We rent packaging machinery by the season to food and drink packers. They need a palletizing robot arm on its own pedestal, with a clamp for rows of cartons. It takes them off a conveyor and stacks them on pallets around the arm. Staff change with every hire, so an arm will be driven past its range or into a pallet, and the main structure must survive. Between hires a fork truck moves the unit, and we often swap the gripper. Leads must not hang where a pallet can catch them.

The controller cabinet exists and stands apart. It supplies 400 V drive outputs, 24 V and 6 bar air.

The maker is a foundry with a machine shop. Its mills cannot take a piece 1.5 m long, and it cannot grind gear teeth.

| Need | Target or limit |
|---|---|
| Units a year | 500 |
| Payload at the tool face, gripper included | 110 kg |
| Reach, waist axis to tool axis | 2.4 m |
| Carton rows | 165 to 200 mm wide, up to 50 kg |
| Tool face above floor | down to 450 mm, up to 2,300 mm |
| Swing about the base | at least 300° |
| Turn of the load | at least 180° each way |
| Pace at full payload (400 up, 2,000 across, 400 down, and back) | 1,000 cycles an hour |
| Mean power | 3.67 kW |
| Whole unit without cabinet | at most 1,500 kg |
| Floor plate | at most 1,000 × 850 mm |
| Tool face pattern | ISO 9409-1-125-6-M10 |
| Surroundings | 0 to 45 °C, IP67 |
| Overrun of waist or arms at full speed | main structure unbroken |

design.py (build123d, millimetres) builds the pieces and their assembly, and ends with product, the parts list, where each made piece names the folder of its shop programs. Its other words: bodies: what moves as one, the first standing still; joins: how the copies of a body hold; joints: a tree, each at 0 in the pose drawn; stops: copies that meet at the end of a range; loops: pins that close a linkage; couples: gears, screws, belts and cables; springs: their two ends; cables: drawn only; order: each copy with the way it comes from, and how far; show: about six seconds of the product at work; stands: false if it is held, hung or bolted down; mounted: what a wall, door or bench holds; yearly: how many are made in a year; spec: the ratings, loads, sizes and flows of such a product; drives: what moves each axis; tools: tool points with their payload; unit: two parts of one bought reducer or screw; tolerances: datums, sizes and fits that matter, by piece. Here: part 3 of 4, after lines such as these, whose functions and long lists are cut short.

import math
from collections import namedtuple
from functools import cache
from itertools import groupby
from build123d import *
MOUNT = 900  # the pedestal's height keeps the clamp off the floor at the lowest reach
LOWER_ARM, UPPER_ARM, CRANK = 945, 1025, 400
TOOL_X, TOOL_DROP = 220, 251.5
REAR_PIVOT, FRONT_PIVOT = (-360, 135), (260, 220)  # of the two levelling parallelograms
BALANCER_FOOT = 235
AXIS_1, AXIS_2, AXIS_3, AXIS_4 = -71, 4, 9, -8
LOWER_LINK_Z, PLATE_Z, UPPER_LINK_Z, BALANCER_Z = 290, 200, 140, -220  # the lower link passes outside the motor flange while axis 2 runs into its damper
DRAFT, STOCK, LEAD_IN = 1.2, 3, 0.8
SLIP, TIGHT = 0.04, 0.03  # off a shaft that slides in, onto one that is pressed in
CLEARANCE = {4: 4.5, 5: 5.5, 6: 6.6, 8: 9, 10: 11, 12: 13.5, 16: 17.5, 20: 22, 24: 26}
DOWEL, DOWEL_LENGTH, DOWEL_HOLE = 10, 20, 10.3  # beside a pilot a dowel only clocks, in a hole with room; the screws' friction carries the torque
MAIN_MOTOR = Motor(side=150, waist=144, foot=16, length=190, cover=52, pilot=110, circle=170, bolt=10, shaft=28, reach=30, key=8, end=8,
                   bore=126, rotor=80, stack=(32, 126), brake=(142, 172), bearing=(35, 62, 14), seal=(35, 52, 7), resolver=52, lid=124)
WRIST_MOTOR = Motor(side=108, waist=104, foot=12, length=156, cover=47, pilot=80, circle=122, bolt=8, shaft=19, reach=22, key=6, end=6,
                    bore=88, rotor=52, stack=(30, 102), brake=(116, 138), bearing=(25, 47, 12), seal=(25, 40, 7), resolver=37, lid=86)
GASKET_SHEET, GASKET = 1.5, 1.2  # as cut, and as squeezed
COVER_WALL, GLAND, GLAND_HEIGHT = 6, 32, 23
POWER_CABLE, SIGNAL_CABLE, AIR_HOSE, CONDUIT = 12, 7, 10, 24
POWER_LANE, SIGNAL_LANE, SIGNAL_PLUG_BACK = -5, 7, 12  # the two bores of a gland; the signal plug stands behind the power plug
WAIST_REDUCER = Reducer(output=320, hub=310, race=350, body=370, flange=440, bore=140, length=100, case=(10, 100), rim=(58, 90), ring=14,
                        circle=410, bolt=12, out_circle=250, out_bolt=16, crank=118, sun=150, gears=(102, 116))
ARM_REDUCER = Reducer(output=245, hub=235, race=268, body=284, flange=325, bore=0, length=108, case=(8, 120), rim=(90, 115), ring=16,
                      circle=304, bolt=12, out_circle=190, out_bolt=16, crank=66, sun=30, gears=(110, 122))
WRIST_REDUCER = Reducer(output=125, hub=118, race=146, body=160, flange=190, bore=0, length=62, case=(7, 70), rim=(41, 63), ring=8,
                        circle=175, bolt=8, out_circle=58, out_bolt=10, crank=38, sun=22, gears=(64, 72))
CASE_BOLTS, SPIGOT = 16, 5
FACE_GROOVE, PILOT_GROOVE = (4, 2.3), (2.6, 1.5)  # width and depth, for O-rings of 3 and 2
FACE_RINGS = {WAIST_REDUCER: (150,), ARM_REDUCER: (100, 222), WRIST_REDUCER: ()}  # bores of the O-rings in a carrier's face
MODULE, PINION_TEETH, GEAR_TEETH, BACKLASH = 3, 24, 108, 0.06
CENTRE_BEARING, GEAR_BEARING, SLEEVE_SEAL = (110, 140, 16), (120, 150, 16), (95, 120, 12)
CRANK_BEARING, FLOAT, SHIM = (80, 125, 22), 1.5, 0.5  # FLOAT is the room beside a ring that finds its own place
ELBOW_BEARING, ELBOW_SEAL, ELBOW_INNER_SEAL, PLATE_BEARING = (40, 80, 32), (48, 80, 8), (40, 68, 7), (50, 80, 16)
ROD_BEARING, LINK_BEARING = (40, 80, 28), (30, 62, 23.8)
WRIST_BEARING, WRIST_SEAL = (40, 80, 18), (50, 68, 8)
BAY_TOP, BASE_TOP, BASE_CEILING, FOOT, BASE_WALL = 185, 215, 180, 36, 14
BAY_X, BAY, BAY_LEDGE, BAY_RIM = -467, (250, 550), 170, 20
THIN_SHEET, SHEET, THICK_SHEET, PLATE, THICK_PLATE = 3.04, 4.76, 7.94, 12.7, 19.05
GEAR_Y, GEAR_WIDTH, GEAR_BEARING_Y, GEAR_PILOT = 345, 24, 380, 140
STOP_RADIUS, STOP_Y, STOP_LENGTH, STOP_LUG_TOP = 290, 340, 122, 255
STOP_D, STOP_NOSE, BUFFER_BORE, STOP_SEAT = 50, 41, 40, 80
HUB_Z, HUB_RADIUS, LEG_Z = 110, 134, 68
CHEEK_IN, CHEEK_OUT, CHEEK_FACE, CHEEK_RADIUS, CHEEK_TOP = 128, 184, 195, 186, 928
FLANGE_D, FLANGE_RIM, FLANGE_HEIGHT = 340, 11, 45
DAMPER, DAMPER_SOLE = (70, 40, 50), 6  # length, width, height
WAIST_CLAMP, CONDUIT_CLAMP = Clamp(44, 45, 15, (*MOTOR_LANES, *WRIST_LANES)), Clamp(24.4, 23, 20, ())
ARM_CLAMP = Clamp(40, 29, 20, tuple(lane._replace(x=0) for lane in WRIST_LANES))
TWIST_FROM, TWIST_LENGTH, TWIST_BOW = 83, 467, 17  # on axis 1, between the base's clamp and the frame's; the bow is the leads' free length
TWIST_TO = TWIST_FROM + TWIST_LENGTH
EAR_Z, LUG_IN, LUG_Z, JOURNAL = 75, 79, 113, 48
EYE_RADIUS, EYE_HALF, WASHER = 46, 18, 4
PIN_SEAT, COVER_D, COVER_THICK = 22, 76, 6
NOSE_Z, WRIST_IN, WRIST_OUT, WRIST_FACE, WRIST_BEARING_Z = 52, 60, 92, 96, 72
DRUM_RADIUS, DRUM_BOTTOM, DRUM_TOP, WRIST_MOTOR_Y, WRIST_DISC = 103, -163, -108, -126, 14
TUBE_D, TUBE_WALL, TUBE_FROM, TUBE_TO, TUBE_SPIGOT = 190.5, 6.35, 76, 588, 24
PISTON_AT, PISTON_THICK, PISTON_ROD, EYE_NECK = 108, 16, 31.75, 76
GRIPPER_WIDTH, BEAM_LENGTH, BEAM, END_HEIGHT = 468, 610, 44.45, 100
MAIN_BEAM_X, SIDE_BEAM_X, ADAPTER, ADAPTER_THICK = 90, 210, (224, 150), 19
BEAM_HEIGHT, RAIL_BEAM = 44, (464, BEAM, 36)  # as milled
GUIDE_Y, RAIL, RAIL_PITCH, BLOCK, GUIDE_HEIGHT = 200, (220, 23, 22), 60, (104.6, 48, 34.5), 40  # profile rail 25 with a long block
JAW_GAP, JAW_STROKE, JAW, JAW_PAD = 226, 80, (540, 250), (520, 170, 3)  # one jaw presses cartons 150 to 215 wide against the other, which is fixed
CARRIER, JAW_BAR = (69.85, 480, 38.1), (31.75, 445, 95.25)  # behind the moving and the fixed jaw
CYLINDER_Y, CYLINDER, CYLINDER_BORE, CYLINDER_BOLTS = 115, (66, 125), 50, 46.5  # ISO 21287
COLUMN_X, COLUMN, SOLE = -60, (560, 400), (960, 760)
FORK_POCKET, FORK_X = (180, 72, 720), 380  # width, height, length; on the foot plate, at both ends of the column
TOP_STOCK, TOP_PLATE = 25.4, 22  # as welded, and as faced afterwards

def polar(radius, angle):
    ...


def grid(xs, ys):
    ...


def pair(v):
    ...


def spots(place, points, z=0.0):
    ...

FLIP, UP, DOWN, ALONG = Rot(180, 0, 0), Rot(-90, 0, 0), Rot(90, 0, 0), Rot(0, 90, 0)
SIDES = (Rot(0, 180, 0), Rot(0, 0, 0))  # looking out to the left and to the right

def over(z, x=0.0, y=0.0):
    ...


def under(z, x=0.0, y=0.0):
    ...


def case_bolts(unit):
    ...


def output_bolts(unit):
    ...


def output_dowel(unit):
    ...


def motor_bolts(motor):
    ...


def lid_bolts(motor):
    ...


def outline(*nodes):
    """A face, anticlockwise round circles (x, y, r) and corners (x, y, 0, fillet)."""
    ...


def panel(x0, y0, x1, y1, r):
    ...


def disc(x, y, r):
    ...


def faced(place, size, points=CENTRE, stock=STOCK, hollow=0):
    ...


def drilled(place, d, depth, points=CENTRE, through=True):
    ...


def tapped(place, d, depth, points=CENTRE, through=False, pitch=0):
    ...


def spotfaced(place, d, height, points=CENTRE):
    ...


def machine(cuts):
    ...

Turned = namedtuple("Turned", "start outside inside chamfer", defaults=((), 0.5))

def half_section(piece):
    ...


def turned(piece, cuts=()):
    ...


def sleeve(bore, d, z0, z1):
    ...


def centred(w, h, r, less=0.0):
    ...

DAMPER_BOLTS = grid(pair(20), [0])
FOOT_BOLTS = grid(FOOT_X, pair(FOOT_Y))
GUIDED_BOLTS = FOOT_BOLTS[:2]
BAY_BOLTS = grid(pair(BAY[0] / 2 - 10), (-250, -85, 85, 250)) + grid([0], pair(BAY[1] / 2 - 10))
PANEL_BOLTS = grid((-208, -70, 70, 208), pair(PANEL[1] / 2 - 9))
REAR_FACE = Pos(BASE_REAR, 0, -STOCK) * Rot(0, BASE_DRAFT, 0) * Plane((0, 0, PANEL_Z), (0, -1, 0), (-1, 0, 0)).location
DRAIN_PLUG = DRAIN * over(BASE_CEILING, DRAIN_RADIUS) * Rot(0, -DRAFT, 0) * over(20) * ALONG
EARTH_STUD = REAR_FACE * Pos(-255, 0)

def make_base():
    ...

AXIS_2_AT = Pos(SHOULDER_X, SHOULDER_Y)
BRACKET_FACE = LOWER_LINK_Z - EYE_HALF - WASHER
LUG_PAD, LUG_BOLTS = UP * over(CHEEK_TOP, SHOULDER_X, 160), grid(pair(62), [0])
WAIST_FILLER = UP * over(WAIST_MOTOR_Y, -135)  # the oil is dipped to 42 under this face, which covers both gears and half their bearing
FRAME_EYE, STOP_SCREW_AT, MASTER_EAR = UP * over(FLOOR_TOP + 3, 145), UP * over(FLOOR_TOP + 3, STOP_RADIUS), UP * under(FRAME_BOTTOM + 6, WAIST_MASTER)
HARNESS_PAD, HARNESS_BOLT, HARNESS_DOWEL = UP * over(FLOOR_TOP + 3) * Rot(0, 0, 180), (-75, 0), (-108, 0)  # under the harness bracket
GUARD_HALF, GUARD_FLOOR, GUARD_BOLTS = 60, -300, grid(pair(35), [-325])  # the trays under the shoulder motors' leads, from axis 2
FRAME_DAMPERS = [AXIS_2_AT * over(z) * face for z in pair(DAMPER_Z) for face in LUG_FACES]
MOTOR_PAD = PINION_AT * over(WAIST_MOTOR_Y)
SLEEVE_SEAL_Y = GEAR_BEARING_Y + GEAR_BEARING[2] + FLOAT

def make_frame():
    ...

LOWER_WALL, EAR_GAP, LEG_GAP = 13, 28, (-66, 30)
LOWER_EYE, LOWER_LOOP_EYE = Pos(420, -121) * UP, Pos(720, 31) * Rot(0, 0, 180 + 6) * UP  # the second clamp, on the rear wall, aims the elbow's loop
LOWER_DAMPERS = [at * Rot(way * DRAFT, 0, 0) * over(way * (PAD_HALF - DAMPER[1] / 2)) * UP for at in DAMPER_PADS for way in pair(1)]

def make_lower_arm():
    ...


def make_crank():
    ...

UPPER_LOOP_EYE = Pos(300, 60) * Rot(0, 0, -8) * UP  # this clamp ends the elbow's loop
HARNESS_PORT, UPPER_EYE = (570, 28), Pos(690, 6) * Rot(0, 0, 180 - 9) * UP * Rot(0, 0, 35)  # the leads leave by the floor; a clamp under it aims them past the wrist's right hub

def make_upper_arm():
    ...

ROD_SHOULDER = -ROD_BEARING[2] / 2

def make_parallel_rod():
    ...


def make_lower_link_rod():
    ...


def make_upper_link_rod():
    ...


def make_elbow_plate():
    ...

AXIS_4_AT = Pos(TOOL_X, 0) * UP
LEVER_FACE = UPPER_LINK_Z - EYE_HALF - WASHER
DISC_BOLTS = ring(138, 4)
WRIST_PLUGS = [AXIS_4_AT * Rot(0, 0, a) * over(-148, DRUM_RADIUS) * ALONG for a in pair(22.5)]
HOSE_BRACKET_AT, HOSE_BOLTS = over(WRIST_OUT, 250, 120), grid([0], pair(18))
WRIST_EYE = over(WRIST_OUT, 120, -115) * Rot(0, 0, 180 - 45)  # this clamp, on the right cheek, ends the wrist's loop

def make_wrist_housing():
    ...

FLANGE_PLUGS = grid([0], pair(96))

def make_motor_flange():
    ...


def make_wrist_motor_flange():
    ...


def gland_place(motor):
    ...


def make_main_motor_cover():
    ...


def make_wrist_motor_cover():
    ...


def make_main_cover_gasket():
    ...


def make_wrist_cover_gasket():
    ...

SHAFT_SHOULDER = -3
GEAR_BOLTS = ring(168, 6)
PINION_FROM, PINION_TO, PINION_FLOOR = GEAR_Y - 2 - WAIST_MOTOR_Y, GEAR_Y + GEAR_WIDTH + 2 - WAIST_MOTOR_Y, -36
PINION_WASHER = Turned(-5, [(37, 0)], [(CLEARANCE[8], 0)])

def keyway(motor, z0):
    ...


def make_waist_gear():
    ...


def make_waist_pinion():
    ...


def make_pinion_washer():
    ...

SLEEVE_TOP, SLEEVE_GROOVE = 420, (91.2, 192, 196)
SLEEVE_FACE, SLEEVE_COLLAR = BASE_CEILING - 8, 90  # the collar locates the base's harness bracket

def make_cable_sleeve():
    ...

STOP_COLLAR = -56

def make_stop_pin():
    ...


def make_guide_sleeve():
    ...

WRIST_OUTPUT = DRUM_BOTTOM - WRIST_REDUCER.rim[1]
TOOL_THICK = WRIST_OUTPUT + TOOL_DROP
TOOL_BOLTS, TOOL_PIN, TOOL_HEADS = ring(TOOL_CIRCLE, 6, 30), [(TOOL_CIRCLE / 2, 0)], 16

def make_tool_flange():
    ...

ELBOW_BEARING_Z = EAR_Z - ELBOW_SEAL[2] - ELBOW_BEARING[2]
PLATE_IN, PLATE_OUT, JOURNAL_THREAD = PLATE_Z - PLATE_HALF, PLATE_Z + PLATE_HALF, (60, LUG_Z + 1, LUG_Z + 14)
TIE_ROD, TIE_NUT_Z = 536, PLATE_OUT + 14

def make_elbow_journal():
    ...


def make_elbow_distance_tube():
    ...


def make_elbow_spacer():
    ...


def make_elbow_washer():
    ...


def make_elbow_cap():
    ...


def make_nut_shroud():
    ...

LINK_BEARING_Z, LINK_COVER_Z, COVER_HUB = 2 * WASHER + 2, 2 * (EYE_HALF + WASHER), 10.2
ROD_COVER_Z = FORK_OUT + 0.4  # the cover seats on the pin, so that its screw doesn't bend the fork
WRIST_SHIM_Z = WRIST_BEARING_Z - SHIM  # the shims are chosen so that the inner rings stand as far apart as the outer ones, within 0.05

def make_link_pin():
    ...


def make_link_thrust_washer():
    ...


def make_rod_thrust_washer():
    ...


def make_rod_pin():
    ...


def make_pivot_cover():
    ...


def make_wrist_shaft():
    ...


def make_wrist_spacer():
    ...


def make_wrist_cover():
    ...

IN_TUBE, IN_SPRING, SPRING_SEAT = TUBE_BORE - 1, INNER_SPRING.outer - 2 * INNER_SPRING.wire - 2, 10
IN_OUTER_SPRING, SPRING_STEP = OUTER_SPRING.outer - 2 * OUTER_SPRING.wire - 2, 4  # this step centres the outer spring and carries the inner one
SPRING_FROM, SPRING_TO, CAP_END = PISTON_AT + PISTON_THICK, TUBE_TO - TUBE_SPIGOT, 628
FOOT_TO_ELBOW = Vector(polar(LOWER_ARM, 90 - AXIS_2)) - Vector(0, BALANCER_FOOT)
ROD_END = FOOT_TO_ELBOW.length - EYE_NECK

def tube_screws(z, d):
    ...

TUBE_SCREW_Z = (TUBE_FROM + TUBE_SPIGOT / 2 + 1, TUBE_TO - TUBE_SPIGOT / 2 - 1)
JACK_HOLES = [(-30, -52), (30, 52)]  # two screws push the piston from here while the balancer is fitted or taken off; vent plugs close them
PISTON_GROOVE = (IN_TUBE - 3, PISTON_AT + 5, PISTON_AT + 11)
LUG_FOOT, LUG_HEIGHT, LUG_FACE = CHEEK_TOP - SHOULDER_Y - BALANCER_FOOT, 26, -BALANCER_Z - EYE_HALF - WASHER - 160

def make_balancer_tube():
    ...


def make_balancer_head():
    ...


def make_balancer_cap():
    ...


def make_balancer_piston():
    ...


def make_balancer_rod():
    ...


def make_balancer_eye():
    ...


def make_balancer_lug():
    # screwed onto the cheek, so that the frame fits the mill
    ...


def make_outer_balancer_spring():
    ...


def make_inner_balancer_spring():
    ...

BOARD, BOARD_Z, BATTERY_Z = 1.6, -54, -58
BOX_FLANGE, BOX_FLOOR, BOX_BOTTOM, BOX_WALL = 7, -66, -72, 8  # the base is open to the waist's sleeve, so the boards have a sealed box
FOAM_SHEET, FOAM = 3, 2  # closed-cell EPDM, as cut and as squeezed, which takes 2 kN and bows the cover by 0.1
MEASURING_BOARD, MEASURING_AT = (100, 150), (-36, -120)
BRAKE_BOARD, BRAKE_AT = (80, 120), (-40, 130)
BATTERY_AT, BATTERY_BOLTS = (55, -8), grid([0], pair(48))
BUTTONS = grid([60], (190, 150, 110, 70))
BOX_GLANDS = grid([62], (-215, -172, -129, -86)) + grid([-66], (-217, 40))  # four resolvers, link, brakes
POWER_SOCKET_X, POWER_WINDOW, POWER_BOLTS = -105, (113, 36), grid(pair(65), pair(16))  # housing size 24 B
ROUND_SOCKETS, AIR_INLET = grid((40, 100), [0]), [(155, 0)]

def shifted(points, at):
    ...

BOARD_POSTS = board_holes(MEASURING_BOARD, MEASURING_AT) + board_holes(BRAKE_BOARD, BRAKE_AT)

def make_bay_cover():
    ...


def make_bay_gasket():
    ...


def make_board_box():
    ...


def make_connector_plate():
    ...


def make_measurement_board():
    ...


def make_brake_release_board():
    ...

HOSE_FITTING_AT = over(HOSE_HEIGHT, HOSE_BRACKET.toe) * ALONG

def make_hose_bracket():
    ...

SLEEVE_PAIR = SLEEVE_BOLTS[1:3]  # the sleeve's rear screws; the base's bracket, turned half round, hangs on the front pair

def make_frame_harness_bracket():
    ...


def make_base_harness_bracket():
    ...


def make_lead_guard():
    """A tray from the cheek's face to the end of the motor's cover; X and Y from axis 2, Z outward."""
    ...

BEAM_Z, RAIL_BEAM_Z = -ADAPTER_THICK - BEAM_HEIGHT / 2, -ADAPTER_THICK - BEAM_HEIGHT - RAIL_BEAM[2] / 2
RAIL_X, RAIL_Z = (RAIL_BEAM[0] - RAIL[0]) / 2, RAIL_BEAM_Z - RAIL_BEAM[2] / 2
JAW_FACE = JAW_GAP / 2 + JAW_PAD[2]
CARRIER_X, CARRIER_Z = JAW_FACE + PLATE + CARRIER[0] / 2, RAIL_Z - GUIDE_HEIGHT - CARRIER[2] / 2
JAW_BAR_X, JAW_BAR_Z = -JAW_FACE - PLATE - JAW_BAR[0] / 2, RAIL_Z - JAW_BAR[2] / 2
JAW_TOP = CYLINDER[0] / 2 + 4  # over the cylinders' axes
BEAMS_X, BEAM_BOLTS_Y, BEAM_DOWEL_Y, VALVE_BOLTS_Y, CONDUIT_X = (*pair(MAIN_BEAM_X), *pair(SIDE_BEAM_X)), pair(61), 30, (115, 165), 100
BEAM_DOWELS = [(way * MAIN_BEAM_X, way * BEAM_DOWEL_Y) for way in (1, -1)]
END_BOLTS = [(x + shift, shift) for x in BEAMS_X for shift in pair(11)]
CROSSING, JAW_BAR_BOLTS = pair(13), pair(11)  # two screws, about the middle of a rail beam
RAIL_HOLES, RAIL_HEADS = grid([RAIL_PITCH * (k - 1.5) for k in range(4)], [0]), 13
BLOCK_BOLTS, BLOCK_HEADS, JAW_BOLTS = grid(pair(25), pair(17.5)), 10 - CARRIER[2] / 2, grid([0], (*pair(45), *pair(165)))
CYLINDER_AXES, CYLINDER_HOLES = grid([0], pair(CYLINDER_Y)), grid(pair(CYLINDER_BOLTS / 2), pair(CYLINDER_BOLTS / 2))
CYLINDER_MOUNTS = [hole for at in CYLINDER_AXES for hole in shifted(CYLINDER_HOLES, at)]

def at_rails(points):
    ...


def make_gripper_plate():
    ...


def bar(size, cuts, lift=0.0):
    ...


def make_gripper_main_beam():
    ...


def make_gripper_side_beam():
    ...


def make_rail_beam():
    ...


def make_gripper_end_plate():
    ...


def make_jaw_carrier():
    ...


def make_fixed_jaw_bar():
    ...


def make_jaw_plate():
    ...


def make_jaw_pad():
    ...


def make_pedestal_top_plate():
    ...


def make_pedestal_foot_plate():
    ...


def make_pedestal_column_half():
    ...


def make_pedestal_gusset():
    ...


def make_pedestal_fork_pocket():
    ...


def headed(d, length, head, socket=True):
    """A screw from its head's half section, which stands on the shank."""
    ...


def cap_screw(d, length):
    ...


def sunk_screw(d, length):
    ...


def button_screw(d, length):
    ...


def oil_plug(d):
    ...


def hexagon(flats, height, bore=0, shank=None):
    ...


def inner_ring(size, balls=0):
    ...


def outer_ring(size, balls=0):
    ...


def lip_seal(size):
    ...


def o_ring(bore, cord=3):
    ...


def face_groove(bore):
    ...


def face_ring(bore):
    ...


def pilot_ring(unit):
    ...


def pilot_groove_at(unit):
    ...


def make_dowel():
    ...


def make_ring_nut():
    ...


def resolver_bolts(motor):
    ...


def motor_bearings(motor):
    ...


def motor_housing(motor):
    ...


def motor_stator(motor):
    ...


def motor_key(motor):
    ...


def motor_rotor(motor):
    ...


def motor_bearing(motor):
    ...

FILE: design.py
def shaft_seal(motor):
    return under(motor_bearings(motor)[0] - 1) * lip_seal(motor.seal)


@cache
def motor_brake(motor):
    (z0, z1), bore = motor.brake, motor.bearing[0] + 10
    return turned(Turned(z0, [(motor.bore, z1)], [(bore, z0 + 4.8), (motor.bore - 22, z0 + 9.2), (bore, z1)], 0))


def plug_y(motor):
    return -motor.resolver / 2 - 17


@cache
def motor_resolver(motor):
    """The resolver's stator, with its flange and its keyed plug."""
    end, (left, right) = over(motor.length), resolver_bolts(motor)
    with BuildPart() as resolver:
        extrude(end * outline((*left, 6), (*right, 6)), 2)
        extrude(end * disc(0, 0, motor.resolver / 2), 18)
        extrude(end * panel(3, plug_y(motor) + SIGNAL_PLUG_BACK, 13, 5 - motor.resolver / 2, 1), GLAND_HEIGHT + 7)
        machine([drilled(end * over(18), motor.resolver / 2 + 1, 18), drilled(end * over(2), CLEARANCE[4], 2, resolver_bolts(motor))])
    return resolver.part


@cache
def motor_plug(motor):
    """The keyed power and brake plug in its socket on the motor's end."""
    with BuildPart() as plug:
        with Locations((POWER_LANE - 1, plug_y(motor), motor.length)):
            Box(14, 10, GLAND_HEIGHT + 9, align=(Align.CENTER, Align.MIN, Align.MIN))
            Box(6, 8, GLAND_HEIGHT + 12, align=(Align.MIN, Align.MIN, Align.MIN))
    return plug.part


@cache
def make_cable_gland():
    with BuildPart() as gland:
        revolve(half_section(Turned(-5, [(GLAND, 0), (GLAND + 4, 14), (GLAND + 4, 27, 22)])), Axis.Z)
        machine([drilled(over(22, lane), d + 0.4, 27) for lane, d in ((POWER_LANE, POWER_CABLE), (SIGNAL_LANE, SIGNAL_CABLE))])
    return gland.part


def reducer_bearings(unit):
    return unit.case[0] + 14, unit.length - 8 - unit.ring


def crank_places(unit):
    return [Rot(0, 0, a) * Pos(unit.crank, 0) for a in (60, 180, 300)]


def posts(unit, room=0.0):
    width = round(0.14 * unit.hub)
    radius = (unit.hub - width) / 2 - 6
    return [Rot(0, 0, a) * outline((*polar(radius, -16), width / 2 + room), (*polar(radius, 0), width / 2 + room), (*polar(radius, 16), width / 2 + room)) for a in (0, 120, 240)]


def carrier_cuts(unit):
    bolts = (drilled(over(unit.length), CLEARANCE[unit.out_bolt], unit.length, output_bolts(unit)) if unit is ARM_REDUCER
             else tapped(under(0), unit.out_bolt, 2 * unit.out_bolt, output_bolts(unit), through=True))
    return [bolts, drilled(under(0), DOWEL, DOWEL_LENGTH / 2, output_dowel(unit))]


@cache
def reducer_case(unit):
    front, rear = reducer_bearings(unit)
    shape = Turned(unit.case[0], [(unit.body - 1, unit.rim[0] - 25), (unit.body, unit.rim[0]), (unit.flange, unit.rim[1]), (unit.body, unit.case[1])],
                   [(unit.race, front + unit.ring), (unit.race - 8, rear), (unit.race, unit.case[1])], LEAD_IN)
    with BuildPart() as case:
        revolve(half_section(shape), Axis.Z)
        add(pilot_groove_at(unit) * sleeve(unit.body - 2 * PILOT_GROOVE[1], unit.flange, *pair(PILOT_GROOVE[0] / 2)), mode=Mode.SUBTRACT)
        machine([drilled(over(unit.rim[1]), unit.bolt + 1, unit.rim[1] - unit.rim[0], case_bolts(unit))])
    return case.part


@cache
def reducer_carrier(unit):
    front, rear = reducer_bearings(unit)
    floor = front + unit.ring
    mouth = [(unit.bore - 10, unit.length - CENTRE_BEARING[2]), (unit.bore, unit.length)] if unit.bore else [(unit.sun + 6, unit.length)]
    with BuildPart() as carrier:
        revolve(half_section(Turned(0, [(unit.output, front), (unit.hub, floor)], [(unit.bore, floor)], LEAD_IN)), Axis.Z)
        extrude([over(floor) * post for post in posts(unit)], rear - floor)
        revolve(half_section(Turned(rear, [(unit.hub, rear + unit.ring), (unit.output, unit.length)], mouth)), Axis.Z)
        for bore in FACE_RINGS[unit]:
            face_groove(bore)
        machine([*carrier_cuts(unit), *[drilled(at * over(unit.length), round(0.35 * unit.crank), unit.length - floor + 5) for at in crank_places(unit)]])
    return carrier.part


@cache
def reducer_bearing(unit):
    return turned(Turned(0, [(unit.race, unit.ring)], [(unit.hub + SLIP, unit.ring)]))


def disc_pitch(unit):
    front, rear = reducer_bearings(unit)
    return (rear - front - unit.ring) / 2


@cache
def reducer_disc(unit):
    thick = disc_pitch(unit) - 1
    with BuildPart() as wheel:
        add(sleeve((unit.bore or unit.sun) + 10, unit.race - 9, 0, thick))
        extrude(posts(unit, 2), thick, mode=Mode.SUBTRACT)
        machine([drilled(at * over(thick), round(0.35 * unit.crank), thick) for at in crank_places(unit)])
    return wheel.part


@cache
def reducer_crankshaft(unit):
    start = reducer_bearings(unit)[0] + unit.ring - 5
    return turned(Turned(start, [(round(0.35 * unit.crank), unit.gears[0]), (2 * unit.crank - unit.sun - 0.4, unit.gears[1])]))


def disc_places(unit):
    return [over(reducer_bearings(unit)[0] + unit.ring + 0.5 + k * disc_pitch(unit)) for k in (0, 1)]


def output_seal(unit):
    return lip_seal((unit.output - 3.2, unit.race, 12))  # the lip is drawn free


ARM_GEAR_END, WRIST_GEAR_END = -51, -37


@cache
def input_gear(motor, unit, end):
    shape = Turned(end, [(unit.sun, -motor.reach - 4), (motor.shaft + 14, SHAFT_SHOULDER)], [(CLEARANCE[motor.end], -motor.reach - 1), (motor.shaft, SHAFT_SHOULDER)])
    with BuildPart() as gear:
        revolve(half_section(shape), Axis.Z)
        keyway(motor, -motor.reach - 1)
    return gear.part


SUN_TOP = GEAR_Y - BASE_TOP + SPIGOT
SUN_CUTS = [tapped(over(SUN_TOP), 8, 16, GEAR_BOLTS, through=True)]


def make_waist_reducer_input():
    # it stands on the reducer's centre bearing, which carries its weight and the waist gear's
    unit = WAIST_REDUCER
    outside = [(CENTRE_BEARING[0] - SLIP, unit.length), (CENTRE_BEARING[0] + 10, unit.gears[0]), (unit.sun, SUN_TOP - 16), (190, SUN_TOP)]
    return turned(Turned(unit.length - CENTRE_BEARING[2], outside, [(100, SUN_TOP - SPIGOT), (GEAR_PILOT, SUN_TOP)]), SUN_CUTS)


@cache
def make_damper():
    return bar(DAMPER, [drilled(over(DAMPER_SOLE), CLEARANCE[8], DAMPER_SOLE, DAMPER_BOLTS), spotfaced(over(DAMPER_SOLE), 14, DAMPER[2], DAMPER_BOLTS)], DAMPER[2] / 2)


@cache
def cable_clamp(bore, height, width, lanes):
    """A band on a stud; with lanes, its rubber insert has a hole for each lead."""
    band = over(height) * ALONG
    with BuildPart() as clamp:
        revolve(half_section(Turned(-12, [(8, 0), (20, max(8, height - bore / 2 - 3))])), Axis.Z)
        add(band * sleeve(0 if lanes else bore, bore + 8, *pair(width / 2)))
        machine([drilled(band * over(width / 2, x, y), d + 0.2, width) for d, x, y in lanes])
    return clamp.part


def stepped(start, *steps):
    return turned(Turned(start, list(steps)))


def make_power_socket():
    with BuildPart() as socket:
        extrude(centred(140, 44, 4), 5)
        extrude(centred(120, 42, 5), 28)
        extrude(centred(*POWER_WINDOW, 3, 1), -24)
        extrude(over(12) * centred(110, 34, 3), 20, mode=Mode.SUBTRACT)
        machine([drilled(over(5), CLEARANCE[4], 5, POWER_BOLTS)])
    return socket.part


def make_round_socket():
    return turned(Turned(-22, [(25, 0), (34, 4), (27, 24)], [(0, 10), (21, 24)]))


def make_battery_pack():
    with BuildPart() as pack:
        extrude(centred(36, 110, 5), 5)
        extrude(centred(36, 80, 5), 36)
        machine([drilled(over(5), CLEARANCE[4], 5, BATTERY_BOLTS)])
    return pack.part


BLOCK_CUTS = [tapped(over(GUIDE_HEIGHT), 6, 8, BLOCK_BOLTS, through=True)]


@cache
def make_guide_rail():
    return bar(RAIL, [drilled(over(RAIL[2]), 7, RAIL[2], RAIL_HOLES), spotfaced(over(RAIL_HEADS), 11, RAIL[2], RAIL_HOLES)], RAIL[2] / 2)

@cache
def make_guide_block():
    return bar(BLOCK, [faced(under(RAIL[2] + 0.1), (RAIL[0], RAIL[1] + 0.2), stock=RAIL[2]), *BLOCK_CUTS], GUIDE_HEIGHT - BLOCK[2] / 2)


CYLINDER_CUTS = [tapped(under(0), 8, 18, CYLINDER_HOLES, through=True)]
CYLINDER_PISTON = (CYLINDER[1] - 32, CYLINDER[1] - 18)  # with the jaw open
CYLINDER_ROD_CUTS = [tapped(over(2 * JAW_FACE), 10, 20, through=True)]


@cache
def make_cylinder_body():
    room = Turned(CYLINDER_PISTON[0] - JAW_STROKE, [(CYLINDER_BORE, CYLINDER_PISTON[1]), (16.1, CYLINDER[1])], (), 0)
    with BuildPart() as body:
        extrude(centred(CYLINDER[0], CYLINDER[0], 8), CYLINDER[1])
        revolve(half_section(room), Axis.Z, mode=Mode.SUBTRACT)
        machine(CYLINDER_CUTS)
    return body.part


@cache
def make_cylinder_rod():
    return turned(Turned(CYLINDER_PISTON[0], [(CYLINDER_BORE - 0.1, CYLINDER_PISTON[1]), (16, 2 * JAW_FACE)]), CYLINDER_ROD_CUTS)


VALVE_X, VALVE_Y = (MAIN_BEAM_X + SIDE_BEAM_X) / 2, sum(VALVE_BOLTS_Y) / 2
VALVE_BOLTS = shifted(grid((MAIN_BEAM_X, SIDE_BEAM_X), VALVE_BOLTS_Y), (-VALVE_X, -VALVE_Y))


def make_valve_terminal():
    with BuildPart() as valves:
        extrude(centred(140, 76, 5), 8)
        extrude(disc(0, 0, 7), -70)  # the exhaust pipe, down between two beams
        extrude(centred(96, 76, 5), 46)
        with GridLocations(1, 19, 1, 4):
            Box(84, 17, 78, align=(Align.CENTER, Align.CENTER, Align.MIN))
        machine([drilled(over(8), CLEARANCE[6], 8, VALVE_BOLTS)])
    return valves.part


# ================================================================ where everything stands
BASE_AT = Pos(0, 0, MOUNT) * Rot(0, 0, 180 - AXIS_1)
FRAME_AT = Plane((0, 0, MOUNT), (-1, 0, 0), (0, 1, 0)).location
TABLE = FRAME_AT * UP
LEAN, DIP = Rot(0, 0, 90 - AXIS_2), Rot(0, 0, -AXIS_3)
SHOULDER = FRAME_AT * AXIS_2_AT
ELBOW = SHOULDER * Pos(*polar(LOWER_ARM, 90 - AXIS_2))
WRIST = ELBOW * Pos(*polar(UPPER_ARM, -AXIS_3))
SPINDLE = WRIST * AXIS_4_AT
TOOL = SPINDLE * over(-TOOL_DROP) * Rot(0, 0, AXIS_4)
FOOT_PIVOT = SHOULDER * Pos(0, BALANCER_FOOT)
BALANCER_HEAD = ELBOW * over(BALANCER_Z) * Rot(0, 0, math.degrees(math.atan2(-FOOT_TO_ELBOW.Y, -FOOT_TO_ELBOW.X)))
BALANCER = BALANCER_HEAD * ALONG
COLUMN_AT = BASE_AT * over(THICK_PLATE - MOUNT, COLUMN_X)
HALF_TURNS = (Rot(0, 0, 0), Rot(0, 0, 180))

CHEEKS = [SHOULDER * side for side in SIDES]
ARM_CASES = [at * over(HUB_Z - SPIGOT) for at in CHEEKS]
ARM_CARRIERS = [SHOULDER * turn * side * over(HUB_Z - SPIGOT) for turn, side in zip((LEAN, DIP), SIDES)]
FLANGES = [at * over(ARM_REDUCER.rim[1]) for at in ARM_CASES]
WAIST_CASE, WAIST_CARRIER = TABLE * over(BASE_TOP - SPIGOT), BASE_AT * over(BASE_TOP - SPIGOT)
WRIST_CASE, WRIST_CARRIER = SPINDLE * over(WRIST_OUTPUT), TOOL * over(TOOL_THICK) * Rot(0, 0, 120)
GEAR_AT = TABLE * over(GEAR_Y) * Rot(0, 0, 180 / GEAR_TEETH)
MOTORS = [FRAME_AT * MOTOR_PAD * Rot(0, 0, 90), *[at * over(FLANGE_HEIGHT) for at in FLANGES]]
MOTOR_4 = SPINDLE * over(WRIST_MOTOR_Y) * Rot(0, 0, 90)  # its gland looks forward, away from the upper arm
COVERS, COVER_4 = [at * over(MAIN_MOTOR.length + GASKET) for at in MOTORS], MOTOR_4 * over(WRIST_MOTOR.length + GASKET)
GLANDS = [*[at * gland_place(MAIN_MOTOR) for at in COVERS], COVER_4 * gland_place(WRIST_MOTOR)]

ELBOWS, WRISTS = [ELBOW * side for side in SIDES], [WRIST * side for side in SIDES]
JOURNAL_BEARINGS = [ELBOWS[0] * over(PLATE_OUT - 2 * PLATE_BEARING[2]), ELBOWS[0] * over(PLATE_OUT - PLATE_BEARING[2]),
                    ELBOWS[1] * over(PLATE_IN), ELBOWS[1] * over(PLATE_OUT - PLATE_BEARING[2])]
FORKS = [SHOULDER * DIP * Pos(-CRANK, 0), ELBOW * DIP * Pos(-CRANK, 0)]
PINS = [SHOULDER * over(BRACKET_FACE, *REAR_PIVOT), ELBOW * over(BRACKET_FACE, *REAR_PIVOT), ELBOW * under(PLATE_IN, *FRONT_PIVOT),
        WRIST * over(LEVER_FACE, *FRONT_PIVOT), FOOT_PIVOT * under(BALANCER_Z + EYE_HALF + WASHER)]
BAY_AT, PANEL_AT = BASE_AT * over(BAY_LEDGE + BOX_FLANGE, BAY_X), BASE_AT * REAR_FACE * over(SHEET)
BATTERY = BAY_AT * over(BATTERY_Z, *BATTERY_AT)
ARM_CLAMPS = [SHOULDER * LEAN * LOWER_EYE, ELBOW * DIP * UPPER_EYE, SHOULDER * LEAN * LOWER_LOOP_EYE, ELBOW * DIP * UPPER_LOOP_EYE, WRIST * WRIST_EYE]
FRAME_BRACKET_AT, BASE_BRACKET_AT = FRAME_AT * HARNESS_PAD, BASE_AT * under(SLEEVE_FACE) * HALF_TURNS[1]
TWIST_CLAMPS = [at * over(z, WAIST_CLAMP.height) * Rot(0, -90, 0) for at, z in ((TABLE, TWIST_TO + WAIST_CLAMP.width / 2), (BASE_AT, TWIST_FROM - WAIST_CLAMP.width / 2))]
DAMPERS = [FRAME_AT * at for at in FRAME_DAMPERS] + [SHOULDER * LEAN * at for at in LOWER_DAMPERS]
HOSE_FITTING = WRIST * HOSE_BRACKET_AT * HOSE_FITTING_AT
CLAMP_SIDES = [TOOL * turn for turn in HALF_TURNS]
CARRIER_AT, JAW_BAR_AT = TOOL * over(CARRIER_Z, CARRIER_X), TOOL * over(JAW_BAR_Z, JAW_BAR_X)
JAWS = [at * over(CARRIER_Z, JAW_FACE) * ALONG for at in CLAMP_SIDES]  # the moving one, the fixed one
CYLINDERS = [TOOL * over(CARRIER_Z, -JAW_FACE, y) * ALONG for y in pair(CYLINDER_Y)]
END_PLATES = [at * over(BEAM_Z, 0, -BEAM_LENGTH / 2) * DOWN for at in CLAMP_SIDES]
VALVES = TOOL * over(-ADAPTER_THICK, VALVE_X, VALVE_Y)

if __name__ == "__main__":
    assembly = Compound(children=[
        COLUMN_AT * over(-THICK_PLATE) * make_pedestal_foot_plate(),  # Pedestal foot plate-1
        *[COLUMN_AT * turn * make_pedestal_column_half() for turn in HALF_TURNS],  # Pedestal column half
        *[COLUMN_AT * turn * Pos(x - THICK_SHEET / 2, COLUMN[1] / 2) * Plane.YZ.location * make_pedestal_gusset() for turn in HALF_TURNS for x in pair(225)],  # Pedestal gusset
        *[COLUMN_AT * turn * Pos(FORK_X, FORK_POCKET[2] / 2) * DOWN * make_pedestal_fork_pocket() for turn in HALF_TURNS],  # Pedestal fork pocket
        BASE_AT * over(-TOP_PLATE) * make_pedestal_top_plate(),  # Pedestal top plate-1
        *[at * make_guide_sleeve() for at in spots(BASE_AT, GUIDED_BOLTS)],  # Guide sleeve
        BASE_AT * make_base(),  # Base-1
        *[at * sleeve(25, 44, 0, 4) for z in (FOOT, -TOP_PLATE - 4) for at in spots(BASE_AT, FOOT_BOLTS, z)],  # Foot washer
        *[at * FLIP * hexagon(36, 15, shank=(24, 100)) for at in spots(BASE_AT, FOOT_BOLTS, -TOP_PLATE - 4)],  # Foot bolt
        *[at * hexagon(36, 21.5, 24) for at in spots(BASE_AT, FOOT_BOLTS, FOOT + 4)],  # Foot nut

        BAY_AT * make_board_box(),  # Board box-1
        BAY_AT * over(-FOAM) * make_bay_gasket(),  # Bay gasket-1
        BAY_AT * make_bay_cover(),  # Bay cover-1
        *[at * cap_screw(6, 20) for at in spots(BAY_AT, BAY_BOLTS, THIN_SHEET)],  # Bay screw
        BAY_AT * over(BOARD_Z, *MEASURING_AT) * make_measurement_board(),  # Measurement board-1
        BAY_AT * over(BOARD_Z, *BRAKE_AT) * make_brake_release_board(),  # Brake release board-1
        *[at * cap_screw(4, 8) for at in spots(BAY_AT, BOARD_POSTS, BOARD_Z + BOARD)],  # Board screw
        BATTERY * make_battery_pack(),  # Backup battery-1
        *[at * cap_screw(4, 12) for at in spots(BATTERY, BATTERY_BOLTS, 5)],  # Battery screw
        *[at * turned(Turned(-10, [(GLAND, 0), (GLAND + 4, 14), (GLAND + 4, 27, 20)], [(SIGNAL_CABLE + 0.4, 20)])) for at in spots(BAY_AT, BOX_GLANDS, BOX_FLOOR)],  # Box gland
        *[at * turned(Turned(-24, [(16, 0), (22, 6)], [(0, 4), (15, 6)])) for at in spots(BAY_AT, BUTTONS, THIN_SHEET)],  # Brake release button
        BASE_AT * EARTH_STUD * stepped(-28, (8, 0), (16, 2), (13, 15), (8, 18)),  # Earth stud-1
        PANEL_AT * over(-SHEET) * make_connector_plate(),  # Connector plate-1
        *[at * cap_screw(6, 16) for at in spots(PANEL_AT, PANEL_BOLTS)],  # Connector plate screw
        PANEL_AT * Pos(POWER_SOCKET_X, 0) * make_power_socket(),  # Power socket-1
        *[at * cap_screw(4, 10) for at in spots(PANEL_AT * Pos(POWER_SOCKET_X, 0), POWER_BOLTS, 5)],  # Socket screw
        *[at * make_round_socket() for at in spots(PANEL_AT, ROUND_SOCKETS)],  # Signal socket
        PANEL_AT * Pos(*AIR_INLET[0]) * turned(Turned(-22, [(16, 0), (24, 8), (14, 28)], [(8, 28)])),  # Air inlet-1

        WAIST_CASE * reducer_case(WAIST_REDUCER),  # Waist reducer case-1
        WAIST_CARRIER * reducer_carrier(WAIST_REDUCER),  # Waist reducer carrier-1
        *[WAIST_CASE * over(z) * reducer_bearing(WAIST_REDUCER) for z in reducer_bearings(WAIST_REDUCER)],  # Waist reducer bearing
        *[WAIST_CARRIER * at * reducer_disc(WAIST_REDUCER) for at in disc_places(WAIST_REDUCER)],  # Waist reducer disc
        *[WAIST_CARRIER * at * reducer_crankshaft(WAIST_REDUCER) for at in crank_places(WAIST_REDUCER)],  # Waist reducer crankshaft
        WAIST_CASE * over(WAIST_REDUCER.case[0] + 1) * output_seal(WAIST_REDUCER),  # Waist reducer seal-1
        WAIST_CASE * pilot_groove_at(WAIST_REDUCER) * pilot_ring(WAIST_REDUCER),  # Waist case O-ring-1
        WAIST_CARRIER * face_ring(FACE_RINGS[WAIST_REDUCER][0]),  # Waist carrier O-ring-1
        WAIST_CARRIER * under(WAIST_REDUCER.length) * sleeve(*CENTRE_BEARING[:2], 0, CENTRE_BEARING[2]),  # Waist reducer centre bearing-1
        GEAR_AT * over(-SUN_TOP) * make_waist_reducer_input(),  # Waist reducer input-1
        GEAR_AT * make_waist_gear(),  # Waist gear-1
        *[at * cap_screw(8, 35) for at in spots(GEAR_AT, GEAR_BOLTS, GEAR_WIDTH)],  # Waist gear screw, thread lock
        TABLE * over(GEAR_BEARING_Y) * inner_ring(GEAR_BEARING, balls=8),  # Gear bearing inner-1
        TABLE * over(GEAR_BEARING_Y) * outer_ring(GEAR_BEARING, balls=8),  # Gear bearing outer-1
        TABLE * under(SLEEVE_SEAL_Y + SLEEVE_SEAL[2]) * lip_seal(SLEEVE_SEAL),  # Sleeve seal-1
        *[at * FLIP * cap_screw(12, 50) for at in spots(WAIST_CASE, case_bolts(WAIST_REDUCER), WAIST_REDUCER.rim[0])],  # Waist case screw
        *[at * FLIP * cap_screw(16, 55) for at in spots(BASE_AT, output_bolts(WAIST_REDUCER), BASE_CEILING)],  # Waist carrier screw
        BASE_AT * make_cable_sleeve(),  # Cable sleeve-1
        BASE_AT * over(sum(SLEEVE_GROOVE[1:]) / 2) * o_ring(91),  # Sleeve O-ring-1
        *[at * FLIP * cap_screw(6, 20) for at in spots(BASE_AT, SLEEVE_PAIR, SLEEVE_FACE)],  # Sleeve screw
        BASE_BRACKET_AT * make_base_harness_bracket(),  # Base harness bracket-1
        *[at * cap_screw(6, 25) for at in spots(BASE_BRACKET_AT, SLEEVE_PAIR, SHEET)],  # Base bracket screw, thread lock
        FRAME_AT * make_frame(),  # Frame-1
        TABLE * over(STOP_Y, STOP_RADIUS) * make_stop_pin(),  # Stop pin-1
        TABLE * over(STOP_Y, STOP_RADIUS) * sleeve(BUFFER_BORE, STOP_D, 2 - STOP_LENGTH, STOP_COLLAR),  # Stop pin buffer-1
        FRAME_AT * STOP_SCREW_AT * cap_screw(12, 40),  # Stop pin screw, thread lock-1
        FRAME_BRACKET_AT * make_frame_harness_bracket(),  # Frame harness bracket-1
        FRAME_BRACKET_AT * over(SHEET, *HARNESS_BOLT) * cap_screw(8, 20),  # Frame bracket screw, thread lock-1
        FRAME_BRACKET_AT * over(-DOWEL_LENGTH / 2, *HARNESS_DOWEL) * make_dowel(),  # Bracket dowel-1
        *[at * cable_clamp(*WAIST_CLAMP) for at in (FRAME_AT * FRAME_EYE, *TWIST_CLAMPS)],  # Harness clamp
        *[at * under(-SHEET) * hexagon(13, 6.8, 8) for at in TWIST_CLAMPS],  # Harness clamp nut, thread lock
        *[at * cable_clamp(*ARM_CLAMP) for at in ARM_CLAMPS],  # Arm harness clamp
        *[at * over(CHEEK_OUT) * make_lead_guard() for at in CHEEKS],  # Lead guard
        *[at * cap_screw(8, 20) for cheek in CHEEKS for at in spots(cheek, GUARD_BOLTS, CHEEK_OUT + THIN_SHEET)],  # Lead guard screw, thread lock

        *[at * reducer_case(ARM_REDUCER) for at in ARM_CASES],  # Arm reducer case
        *[at * reducer_carrier(ARM_REDUCER) for at in ARM_CARRIERS],  # Arm reducer carrier
        *[at * over(z) * reducer_bearing(ARM_REDUCER) for at in ARM_CASES for z in reducer_bearings(ARM_REDUCER)],  # Arm reducer bearing
        *[at * lift * reducer_disc(ARM_REDUCER) for at in ARM_CARRIERS for lift in disc_places(ARM_REDUCER)],  # Arm reducer disc
        *[at * turn * reducer_crankshaft(ARM_REDUCER) for at in ARM_CARRIERS for turn in crank_places(ARM_REDUCER)],  # Arm reducer crankshaft
        *[at * over(ARM_REDUCER.case[0] + 1) * output_seal(ARM_REDUCER) for at in ARM_CASES],  # Arm reducer seal
        *[at * pilot_groove_at(ARM_REDUCER) * pilot_ring(ARM_REDUCER) for at in ARM_CASES],  # Arm case O-ring
        *[at * face_ring(FACE_RINGS[ARM_REDUCER][0]) for at in ARM_CARRIERS],  # Inner hub O-ring
        *[at * face_ring(FACE_RINGS[ARM_REDUCER][1]) for at in ARM_CARRIERS],  # Outer hub O-ring
        *[at * input_gear(MAIN_MOTOR, ARM_REDUCER, ARM_GEAR_END) for at in MOTORS[1:]],  # Arm reducer input
        *[at * cap_screw(16, 140) for carrier in ARM_CARRIERS for at in spots(carrier, output_bolts(ARM_REDUCER), ARM_REDUCER.length)],  # Arm carrier screw, thread lock
        *[at * over(-DOWEL_LENGTH / 2, *output_dowel(unit)[0]) * make_dowel() for at, unit in zip((WAIST_CARRIER, *ARM_CARRIERS, WRIST_CARRIER), (WAIST_REDUCER, ARM_REDUCER, ARM_REDUCER, WRIST_REDUCER))],  # Carrier dowel
        *[at * make_motor_flange() for at in FLANGES],  # Motor flange
        *[at * cap_screw(12, 60) for flange in FLANGES for at in spots(flange, case_bolts(ARM_REDUCER), FLANGE_RIM)],  # Arm case screw
        *[at * oil_plug(16) for at in [plug for flange in FLANGES for plug in spots(flange, FLANGE_PLUGS, FLANGE_HEIGHT)] + [FRAME_AT * WAIST_FILLER]],  # Oil plug
        BASE_AT * DRAIN_PLUG * headed(16, 10, [(8, 0)], 8),  # Drain plug-1
        *[at * make_damper() for at in DAMPERS],  # Damper
        *[at * cap_screw(8, 20) for damper in DAMPERS for at in spots(damper, DAMPER_BOLTS, DAMPER_SOLE)],  # Damper screw, thread lock

        *[at * motor_housing(MAIN_MOTOR) for at in MOTORS],  # Main motor housing
        *[at * motor_stator(MAIN_MOTOR) for at in MOTORS],  # Main motor stator
        *[at * motor_rotor(MAIN_MOTOR) for at in MOTORS],  # Main motor rotor
        *[at * motor_key(MAIN_MOTOR) for at in MOTORS],  # Main motor key
        *[at * over(z) * motor_bearing(MAIN_MOTOR) for at in MOTORS for z in motor_bearings(MAIN_MOTOR)],  # Main motor bearing
        *[at * shaft_seal(MAIN_MOTOR) for at in MOTORS],  # Main motor seal
        *[at * motor_brake(MAIN_MOTOR) for at in MOTORS],  # Main motor brake
        *[at * motor_resolver(MAIN_MOTOR) for at in MOTORS],  # Main resolver
        *[at * cap_screw(4, 8) for place, motor in zip((*MOTORS, MOTOR_4), [MAIN_MOTOR] * 3 + [WRIST_MOTOR]) for at in spots(place, resolver_bolts(motor), motor.length + 2)],  # Resolver screw, thread lock
        *[at * motor_plug(MAIN_MOTOR) for at in MOTORS],  # Main motor plug
        *[at * face_ring(MAIN_MOTOR.pilot + 8) for at in MOTORS],  # Main motor O-ring
        *[at * cap_screw(10, 35) for motor in MOTORS for at in spots(motor, motor_bolts(MAIN_MOTOR), MAIN_MOTOR.foot)],  # Main motor screw, thread lock
        *[at * over(-GASKET) * make_main_cover_gasket() for at in COVERS],  # Main cover gasket
        *[at * make_main_motor_cover() for at in COVERS],  # Main motor cover
        *[at * cap_screw(5, 55) for cover in COVERS for at in spots(cover, lid_bolts(MAIN_MOTOR), MAIN_MOTOR.cover - 6)],  # Main cover screw, thread lock
        *[at * make_cable_gland() for at in GLANDS],  # Cable gland
        MOTORS[0] * make_waist_pinion(),  # Waist pinion-1
        MOTORS[0] * over(PINION_FLOOR) * make_pinion_washer(),  # Pinion washer-1
        MOTORS[0] * under(PINION_FLOOR + PINION_WASHER.start) * cap_screw(8, 25),  # Pinion screw, thread lock-1
        *[at * under(ARM_GEAR_END) * cap_screw(8, 35) for at in MOTORS[1:]],  # Arm input screw, thread lock

        SHOULDER * LEAN * make_lower_arm(),  # Lower arm-1
        SHOULDER * DIP * make_crank(),  # Crank-1
        SHOULDER * under(LEG_Z) * inner_ring(CRANK_BEARING, balls=13),  # Crank bearing inner-1
        SHOULDER * under(LEG_Z) * outer_ring(CRANK_BEARING, balls=13),  # Crank bearing outer-1
        ELBOW * DIP * make_upper_arm(),  # Upper arm-1
        *[at * over(ELBOW_BEARING_Z) * inner_ring(ELBOW_BEARING) for at in ELBOWS],  # Elbow bearing inner
        *[at * over(ELBOW_BEARING_Z) * outer_ring(ELBOW_BEARING) for at in ELBOWS],  # Elbow bearing outer
        *[at * under(EAR_Z) * lip_seal(ELBOW_SEAL) for at in ELBOWS],  # Elbow seal
        *[at * over(EAR_GAP) * lip_seal(ELBOW_INNER_SEAL) for at in ELBOWS],  # Elbow inner seal
        *[at * make_elbow_journal() for at in ELBOWS],  # Elbow journal
        ELBOW * make_elbow_distance_tube(),  # Elbow distance tube-1
        *[at * over(LUG_Z) * make_ring_nut() for at in ELBOWS],  # Ring nut, thread lock
        *[at * make_nut_shroud() for at in ELBOWS],  # Nut shroud
        *[at * inner_ring(PLATE_BEARING) for at in JOURNAL_BEARINGS],  # Journal bearing inner
        *[at * outer_ring(PLATE_BEARING) for at in JOURNAL_BEARINGS],  # Journal bearing outer
        *[at * make_elbow_spacer() for at in (ELBOWS[0] * over(-PLATE_BEARING[2]), ELBOWS[1])],  # Elbow spacer
        *[at * make_elbow_washer() for at in ELBOWS],  # Elbow washer
        ELBOW * over(TIE_ROD / 2) * stepped(-TIE_ROD, (16, 0)),  # Tie rod-1
        *[at * over(TIE_NUT_Z) * hexagon(24, 14.8, 16) for at in ELBOWS],  # Tie rod nut, thread lock
        *[at * make_elbow_cap() for at in ELBOWS],  # Elbow cap

        FORKS[0] * DIP.inverse() * LEAN * make_parallel_rod(),  # Parallel rod-1
        *[at * over(ROD_SHOULDER) * inner_ring(ROD_BEARING) for at in FORKS],  # Rod bearing inner
        *[at * over(ROD_SHOULDER) * outer_ring(ROD_BEARING) for at in FORKS],  # Rod bearing outer
        *[at * side * make_rod_thrust_washer() for at in FORKS for side in SIDES],  # Rod thrust washer
        *[at * make_rod_pin() for at in FORKS],  # Rod pin
        ELBOW * over(PLATE_Z) * make_elbow_plate(),  # Elbow plate-1
        SHOULDER * over(LOWER_LINK_Z, *REAR_PIVOT) * LEAN * make_lower_link_rod(),  # Lower link rod-1
        ELBOW * over(UPPER_LINK_Z, *FRONT_PIVOT) * DIP * make_upper_link_rod(),  # Upper link rod-1
        *[at * make_link_pin() for at in PINS],  # Link pin
        *[at * over(LINK_BEARING_Z) * inner_ring(LINK_BEARING) for at in PINS],  # Link bearing inner
        *[at * over(LINK_BEARING_Z) * outer_ring(LINK_BEARING) for at in PINS],  # Link bearing outer
        *[at * over(z) * make_link_thrust_washer() for at in PINS for z in (0, LINK_COVER_Z - WASHER)],  # Link thrust washer
        *[at * make_pivot_cover() for at in [pin * over(LINK_COVER_Z) for pin in PINS] + [fork * over(ROD_COVER_Z) for fork in FORKS]],  # Pivot cover
        *[at * over(LINK_COVER_Z + COVER_THICK) * sunk_screw(12, 100) for at in PINS],  # Link pin screw, thread lock
        *[at * over(ROD_COVER_Z + COVER_THICK) * sunk_screw(12, 40) for at in FORKS],  # Rod pin screw, thread lock

        FOOT_PIVOT * over(-160) * make_balancer_lug(),  # Balancer lug-1
        *[at * cap_screw(16, 50) for at in spots(FRAME_AT * LUG_PAD, LUG_BOLTS, LUG_HEIGHT)],  # Lug screw
        BALANCER_HEAD * make_balancer_head(),  # Balancer head-1
        *[at * FLIP * headed(10, 10, [(5, 0)], 5) for at in spots(BALANCER, JACK_HOLES, 62)],  # Balancer vent plug
        BALANCER * make_balancer_tube(),  # Balancer tube-1
        BALANCER * make_balancer_cap(),  # Balancer cap-1
        BALANCER * over(CAP_END - 8) * sleeve(PISTON_ROD + 0.08, 38.1, -50.8, 0),  # Balancer bush-1
        *[BALANCER * at * button_screw(8, 20) for z in TUBE_SCREW_Z for at in tube_screws(z, TUBE_D)],  # Tube screw, thread lock
        BALANCER * make_balancer_piston(),  # Balancer piston-1
        BALANCER * over(PISTON_GROOVE[1]) * sleeve(PISTON_GROOVE[0], IN_TUBE, 0, 5.6),  # Piston guide band-1
        BALANCER * under(PISTON_AT) * cap_screw(16, 40),  # Piston screw, thread lock-1
        BALANCER * over(SPRING_FROM) * make_balancer_rod(),  # Balancer rod-1
        BALANCER * over(SPRING_FROM) * make_outer_balancer_spring(),  # Outer balancer spring-1
        BALANCER * over(SPRING_FROM + SPRING_STEP) * make_inner_balancer_spring(),  # Inner balancer spring-1
        BALANCER * over(ROD_END + 25) * stepped(-50, (16, 0)),  # Eye stud, thread lock-1
        BALANCER_HEAD * Pos(FOOT_TO_ELBOW.length, 0) * make_balancer_eye(),  # Balancer eye-1

        WRIST * make_wrist_housing(),  # Wrist housing-1
        WRIST * make_wrist_shaft(),  # Wrist shaft-1
        *[at * make_wrist_spacer() for at in WRISTS],  # Wrist spacer
        *[at * over(WRIST_SHIM_Z) * sleeve(WRIST_BEARING[0] + 0.15, WRIST_SEAL[0], 0, SHIM) for at in WRISTS],  # Wrist shim
        *[at * over(WRIST_IN + 2) * lip_seal(WRIST_SEAL) for at in WRISTS],  # Wrist seal
        *[at * over(WRIST_BEARING_Z) * inner_ring(WRIST_BEARING) for at in WRISTS],  # Wrist bearing inner

        *[at * over(WRIST_BEARING_Z) * outer_ring(WRIST_BEARING) for at in WRISTS],  # Wrist bearing outer
        *[at * over(WRIST_FACE + 1) * make_wrist_cover() for at in WRISTS],  # Wrist cover
        *[at * over(WRIST_FACE + 1 + COVER_THICK) * sunk_screw(12, 40) for at in WRISTS],  # Wrist shaft screw, thread lock
        SPINDLE * over(WRIST_MOTOR_Y) * make_wrist_motor_flange(),  # Wrist motor flange-1
        *[at * sleeve(6, 11, -1, 0) for at in spots(SPINDLE, DISC_BOLTS, WRIST_MOTOR_Y - WRIST_DISC)],  # Sealing washer
        *[at * FLIP * cap_screw(6, 25) for at in spots(SPINDLE, DISC_BOLTS, WRIST_MOTOR_Y - WRIST_DISC - 1)],  # Wrist flange screw, thread lock
        MOTOR_4 * motor_housing(WRIST_MOTOR),  # Wrist motor housing-1
        MOTOR_4 * motor_stator(WRIST_MOTOR),  # Wrist motor stator-1
        MOTOR_4 * motor_rotor(WRIST_MOTOR),  # Wrist motor rotor-1
        MOTOR_4 * motor_key(WRIST_MOTOR),  # Wrist motor key-1
        *[MOTOR_4 * over(z) * motor_bearing(WRIST_MOTOR) for z in motor_bearings(WRIST_MOTOR)],  # Wrist motor bearing
        MOTOR_4 * shaft_seal(WRIST_MOTOR),  # Wrist motor seal-1
        MOTOR_4 * motor_brake(WRIST_MOTOR),  # Wrist motor brake-1
        MOTOR_4 * motor_resolver(WRIST_MOTOR),  # Wrist resolver-1
        MOTOR_4 * motor_plug(WRIST_MOTOR),  # Wrist motor plug-1
        MOTOR_4 * face_ring(WRIST_MOTOR.pilot + 8),  # Wrist motor O-ring-1
        *[at * cap_screw(8, 25) for at in spots(MOTOR_4, motor_bolts(WRIST_MOTOR), WRIST_MOTOR.foot)],  # Wrist motor screw, thread lock
        COVER_4 * over(-GASKET) * make_wrist_cover_gasket(),  # Wrist cover gasket-1
        COVER_4 * make_wrist_motor_cover(),  # Wrist motor cover-1
        *[at * cap_screw(5, 50) for at in spots(COVER_4, lid_bolts(WRIST_MOTOR), WRIST_MOTOR.cover - 6)],  # Wrist cover screw, thread lock
        MOTOR_4 * input_gear(WRIST_MOTOR, WRIST_REDUCER, WRIST_GEAR_END),  # Wrist reducer input-1
        MOTOR_4 * under(WRIST_GEAR_END) * cap_screw(6, 25),  # Wrist input screw, thread lock-1
        WRIST_CASE * reducer_case(WRIST_REDUCER),  # Wrist reducer case-1
        WRIST_CARRIER * reducer_carrier(WRIST_REDUCER),  # Wrist reducer carrier-1
        *[WRIST_CASE * over(z) * reducer_bearing(WRIST_REDUCER) for z in reducer_bearings(WRIST_REDUCER)],  # Wrist reducer bearing
        *[WRIST_CARRIER * at * reducer_disc(WRIST_REDUCER) for at in disc_places(WRIST_REDUCER)],  # Wrist reducer disc
        *[WRIST_CARRIER * at * reducer_crankshaft(WRIST_REDUCER) for at in crank_places(WRIST_REDUCER)],  # Wrist reducer crankshaft
        WRIST_CASE * over(WRIST_REDUCER.case[0] + 1) * output_seal(WRIST_REDUCER),  # Wrist reducer seal-1
        WRIST_CASE * pilot_groove_at(WRIST_REDUCER) * pilot_ring(WRIST_REDUCER),  # Wrist case O-ring-1
        SPINDLE * over(WRIST_MOTOR_Y - WRIST_DISC / 2) * pilot_ring(WRIST_REDUCER),  # Wrist flange O-ring-1
        *[at * FLIP * cap_screw(8, 40) for at in spots(WRIST_CASE, case_bolts(WRIST_REDUCER), WRIST_REDUCER.rim[0])],  # Wrist case screw
        *[WRIST * at * headed(10, 8, [(5, 0)], 5) for at in WRIST_PLUGS],  # Wrist oil plug
        TOOL * make_tool_flange(),  # Tool flange-1
        *[at * FLIP * cap_screw(10, 25) for at in spots(TOOL, output_bolts(WRIST_REDUCER), TOOL_HEADS)],  # Tool flange screw
        WRIST * HOSE_BRACKET_AT * make_hose_bracket(),  # Hose bracket-1
        *[at * cap_screw(8, 20) for at in spots(WRIST * HOSE_BRACKET_AT, HOSE_BOLTS, THIN_SHEET)],  # Hose bracket screw, thread lock
        HOSE_FITTING * turned(Turned(-14, [(28, 0), (38, 8), (33, 30)], [(20, 30)])),  # Conduit fitting-1

        TOOL * make_gripper_plate(),  # Gripper plate-1
        TOOL * over(-DOWEL_LENGTH / 2, *TOOL_PIN[0]) * make_dowel(),  # Tool dowel-1
        *[at * FLIP * cap_screw(10, 30) for at in spots(TOOL, TOOL_BOLTS, -ADAPTER_THICK)],  # Gripper plate screw
        *[at * over(BEAM_Z, MAIN_BEAM_X) * make_gripper_main_beam() for at in CLAMP_SIDES],  # Gripper main beam
        *[at * over(BEAM_Z, SIDE_BEAM_X) * make_gripper_side_beam() for at in CLAMP_SIDES],  # Gripper side beam
        *[at * cap_screw(10, 35) for at in spots(TOOL, grid(pair(MAIN_BEAM_X), BEAM_BOLTS_Y))],  # Main beam screw
        *[at * make_dowel() for at in spots(TOOL, BEAM_DOWELS, -ADAPTER_THICK - DOWEL_LENGTH / 2)],  # Beam dowel
        *[at * make_gripper_end_plate() for at in END_PLATES],  # Gripper end plate
        *[at * cap_screw(8, 30) for plate in END_PLATES for at in spots(plate, END_BOLTS, PLATE)],  # End plate screw
        *[TOOL * over(RAIL_BEAM_Z, 0, y) * make_rail_beam() for y in pair(GUIDE_Y)],  # Rail beam
        *[at * cap_screw(8, 60) for at in spots(TOOL, at_rails(grid(BEAMS_X, CROSSING)), -ADAPTER_THICK)],  # Rail beam screw
        *[TOOL * under(RAIL_Z, RAIL_X, y) * make_guide_rail() for y in pair(GUIDE_Y)],  # Guide rail
        *[at * FLIP * cap_screw(6, 25) for at in spots(TOOL * Pos(RAIL_X, 0), at_rails(RAIL_HOLES), RAIL_Z - RAIL_HEADS)],  # Rail screw
        *[TOOL * under(RAIL_Z, CARRIER_X, y) * make_guide_block() for y in pair(GUIDE_Y)],  # Guide block
        CARRIER_AT * make_jaw_carrier(),  # Jaw carrier-1
        *[at * cap_screw(6, 35) for at in spots(CARRIER_AT * under(BLOCK_HEADS), at_rails(BLOCK_BOLTS))],  # Guide block screw
        JAW_BAR_AT * make_fixed_jaw_bar(),  # Fixed jaw bar-1
        *[at * cap_screw(10, 55) for at in spots(TOOL, at_rails(grid([JAW_BAR_X], JAW_BAR_BOLTS)), RAIL_Z + RAIL_BEAM[2])],  # Jaw bar screw, thread lock
        TOOL * over(0, CONDUIT_X) * Rot(0, 0, 90) * cable_clamp(*CONDUIT_CLAMP),  # Conduit clamp-1
        *[at * make_jaw_plate() for at in JAWS],  # Jaw plate
        *[at * under(0, JAW[1] - JAW_TOP - JAW_PAD[1] / 2 - 3) * make_jaw_pad() for at in JAWS],  # Jaw pad
        *[at * FLIP * cap_screw(10, 30) for jaw in JAWS for at in spots(jaw, JAW_BOLTS)],  # Jaw screw, thread lock
        *[at * make_cylinder_body() for at in CYLINDERS],  # Air cylinder body
        *[at * make_cylinder_rod() for at in CYLINDERS],  # Air cylinder rod
        *[at * cap_screw(8, 60) for at in spots(JAWS[1], CYLINDER_MOUNTS, PLATE + JAW_BAR[0])],  # Air cylinder screw
        *[at * cap_screw(10, 100) for at in spots(JAWS[0], CYLINDER_AXES, PLATE + CARRIER[0])],  # Cylinder rod screw, thread lock
        VALVES * make_valve_terminal(),  # Valve terminal-1
        *[at * cap_screw(6, 20) for at in spots(VALVES, VALVE_BOLTS, 8)],  # Valve screw
    ])


# ================================================================ parts list
IRON, CAST_ALU, ALU, STEEL, C45, ALLOY = "ductile iron", "aluminium A356", "aluminium 6061-T6", "mild steel S235", "steel C45", "alloy steel 42CrMo4"
WHITE, DARK, BLACK, BRIGHT = "#e9eaea paint", "#3c444e paint", "#17181c paint", "steel"


def thread(male, d, pitch, a, b):
    return {"male": male, "d": d, "pitch": pitch, "from": list(a), "to": list(b)}


def stud(d, pitch, length):
    return [thread(True, d, pitch, (0, 0, 0), (0, 0, -length))]


def threads_of(cuts):
    return [thread(False, cut.d, cut.pitch, at.position, (at * over(-cut.depth)).position) for cut in cuts if cut.kind == "tap" for at in spots(cut.place, cut.points)]


def made(material, finish, *names):
    return {name: {"folder": name.lower().replace(" ", "_"), "material": material, "finish": finish} for name in names}


def bought(what, grams, finish=BRIGHT, material="steel", threads=()):
    return {"bought": what, "grams": grams, "finish": finish, "material": material, **({"threads": threads} if threads else {})}
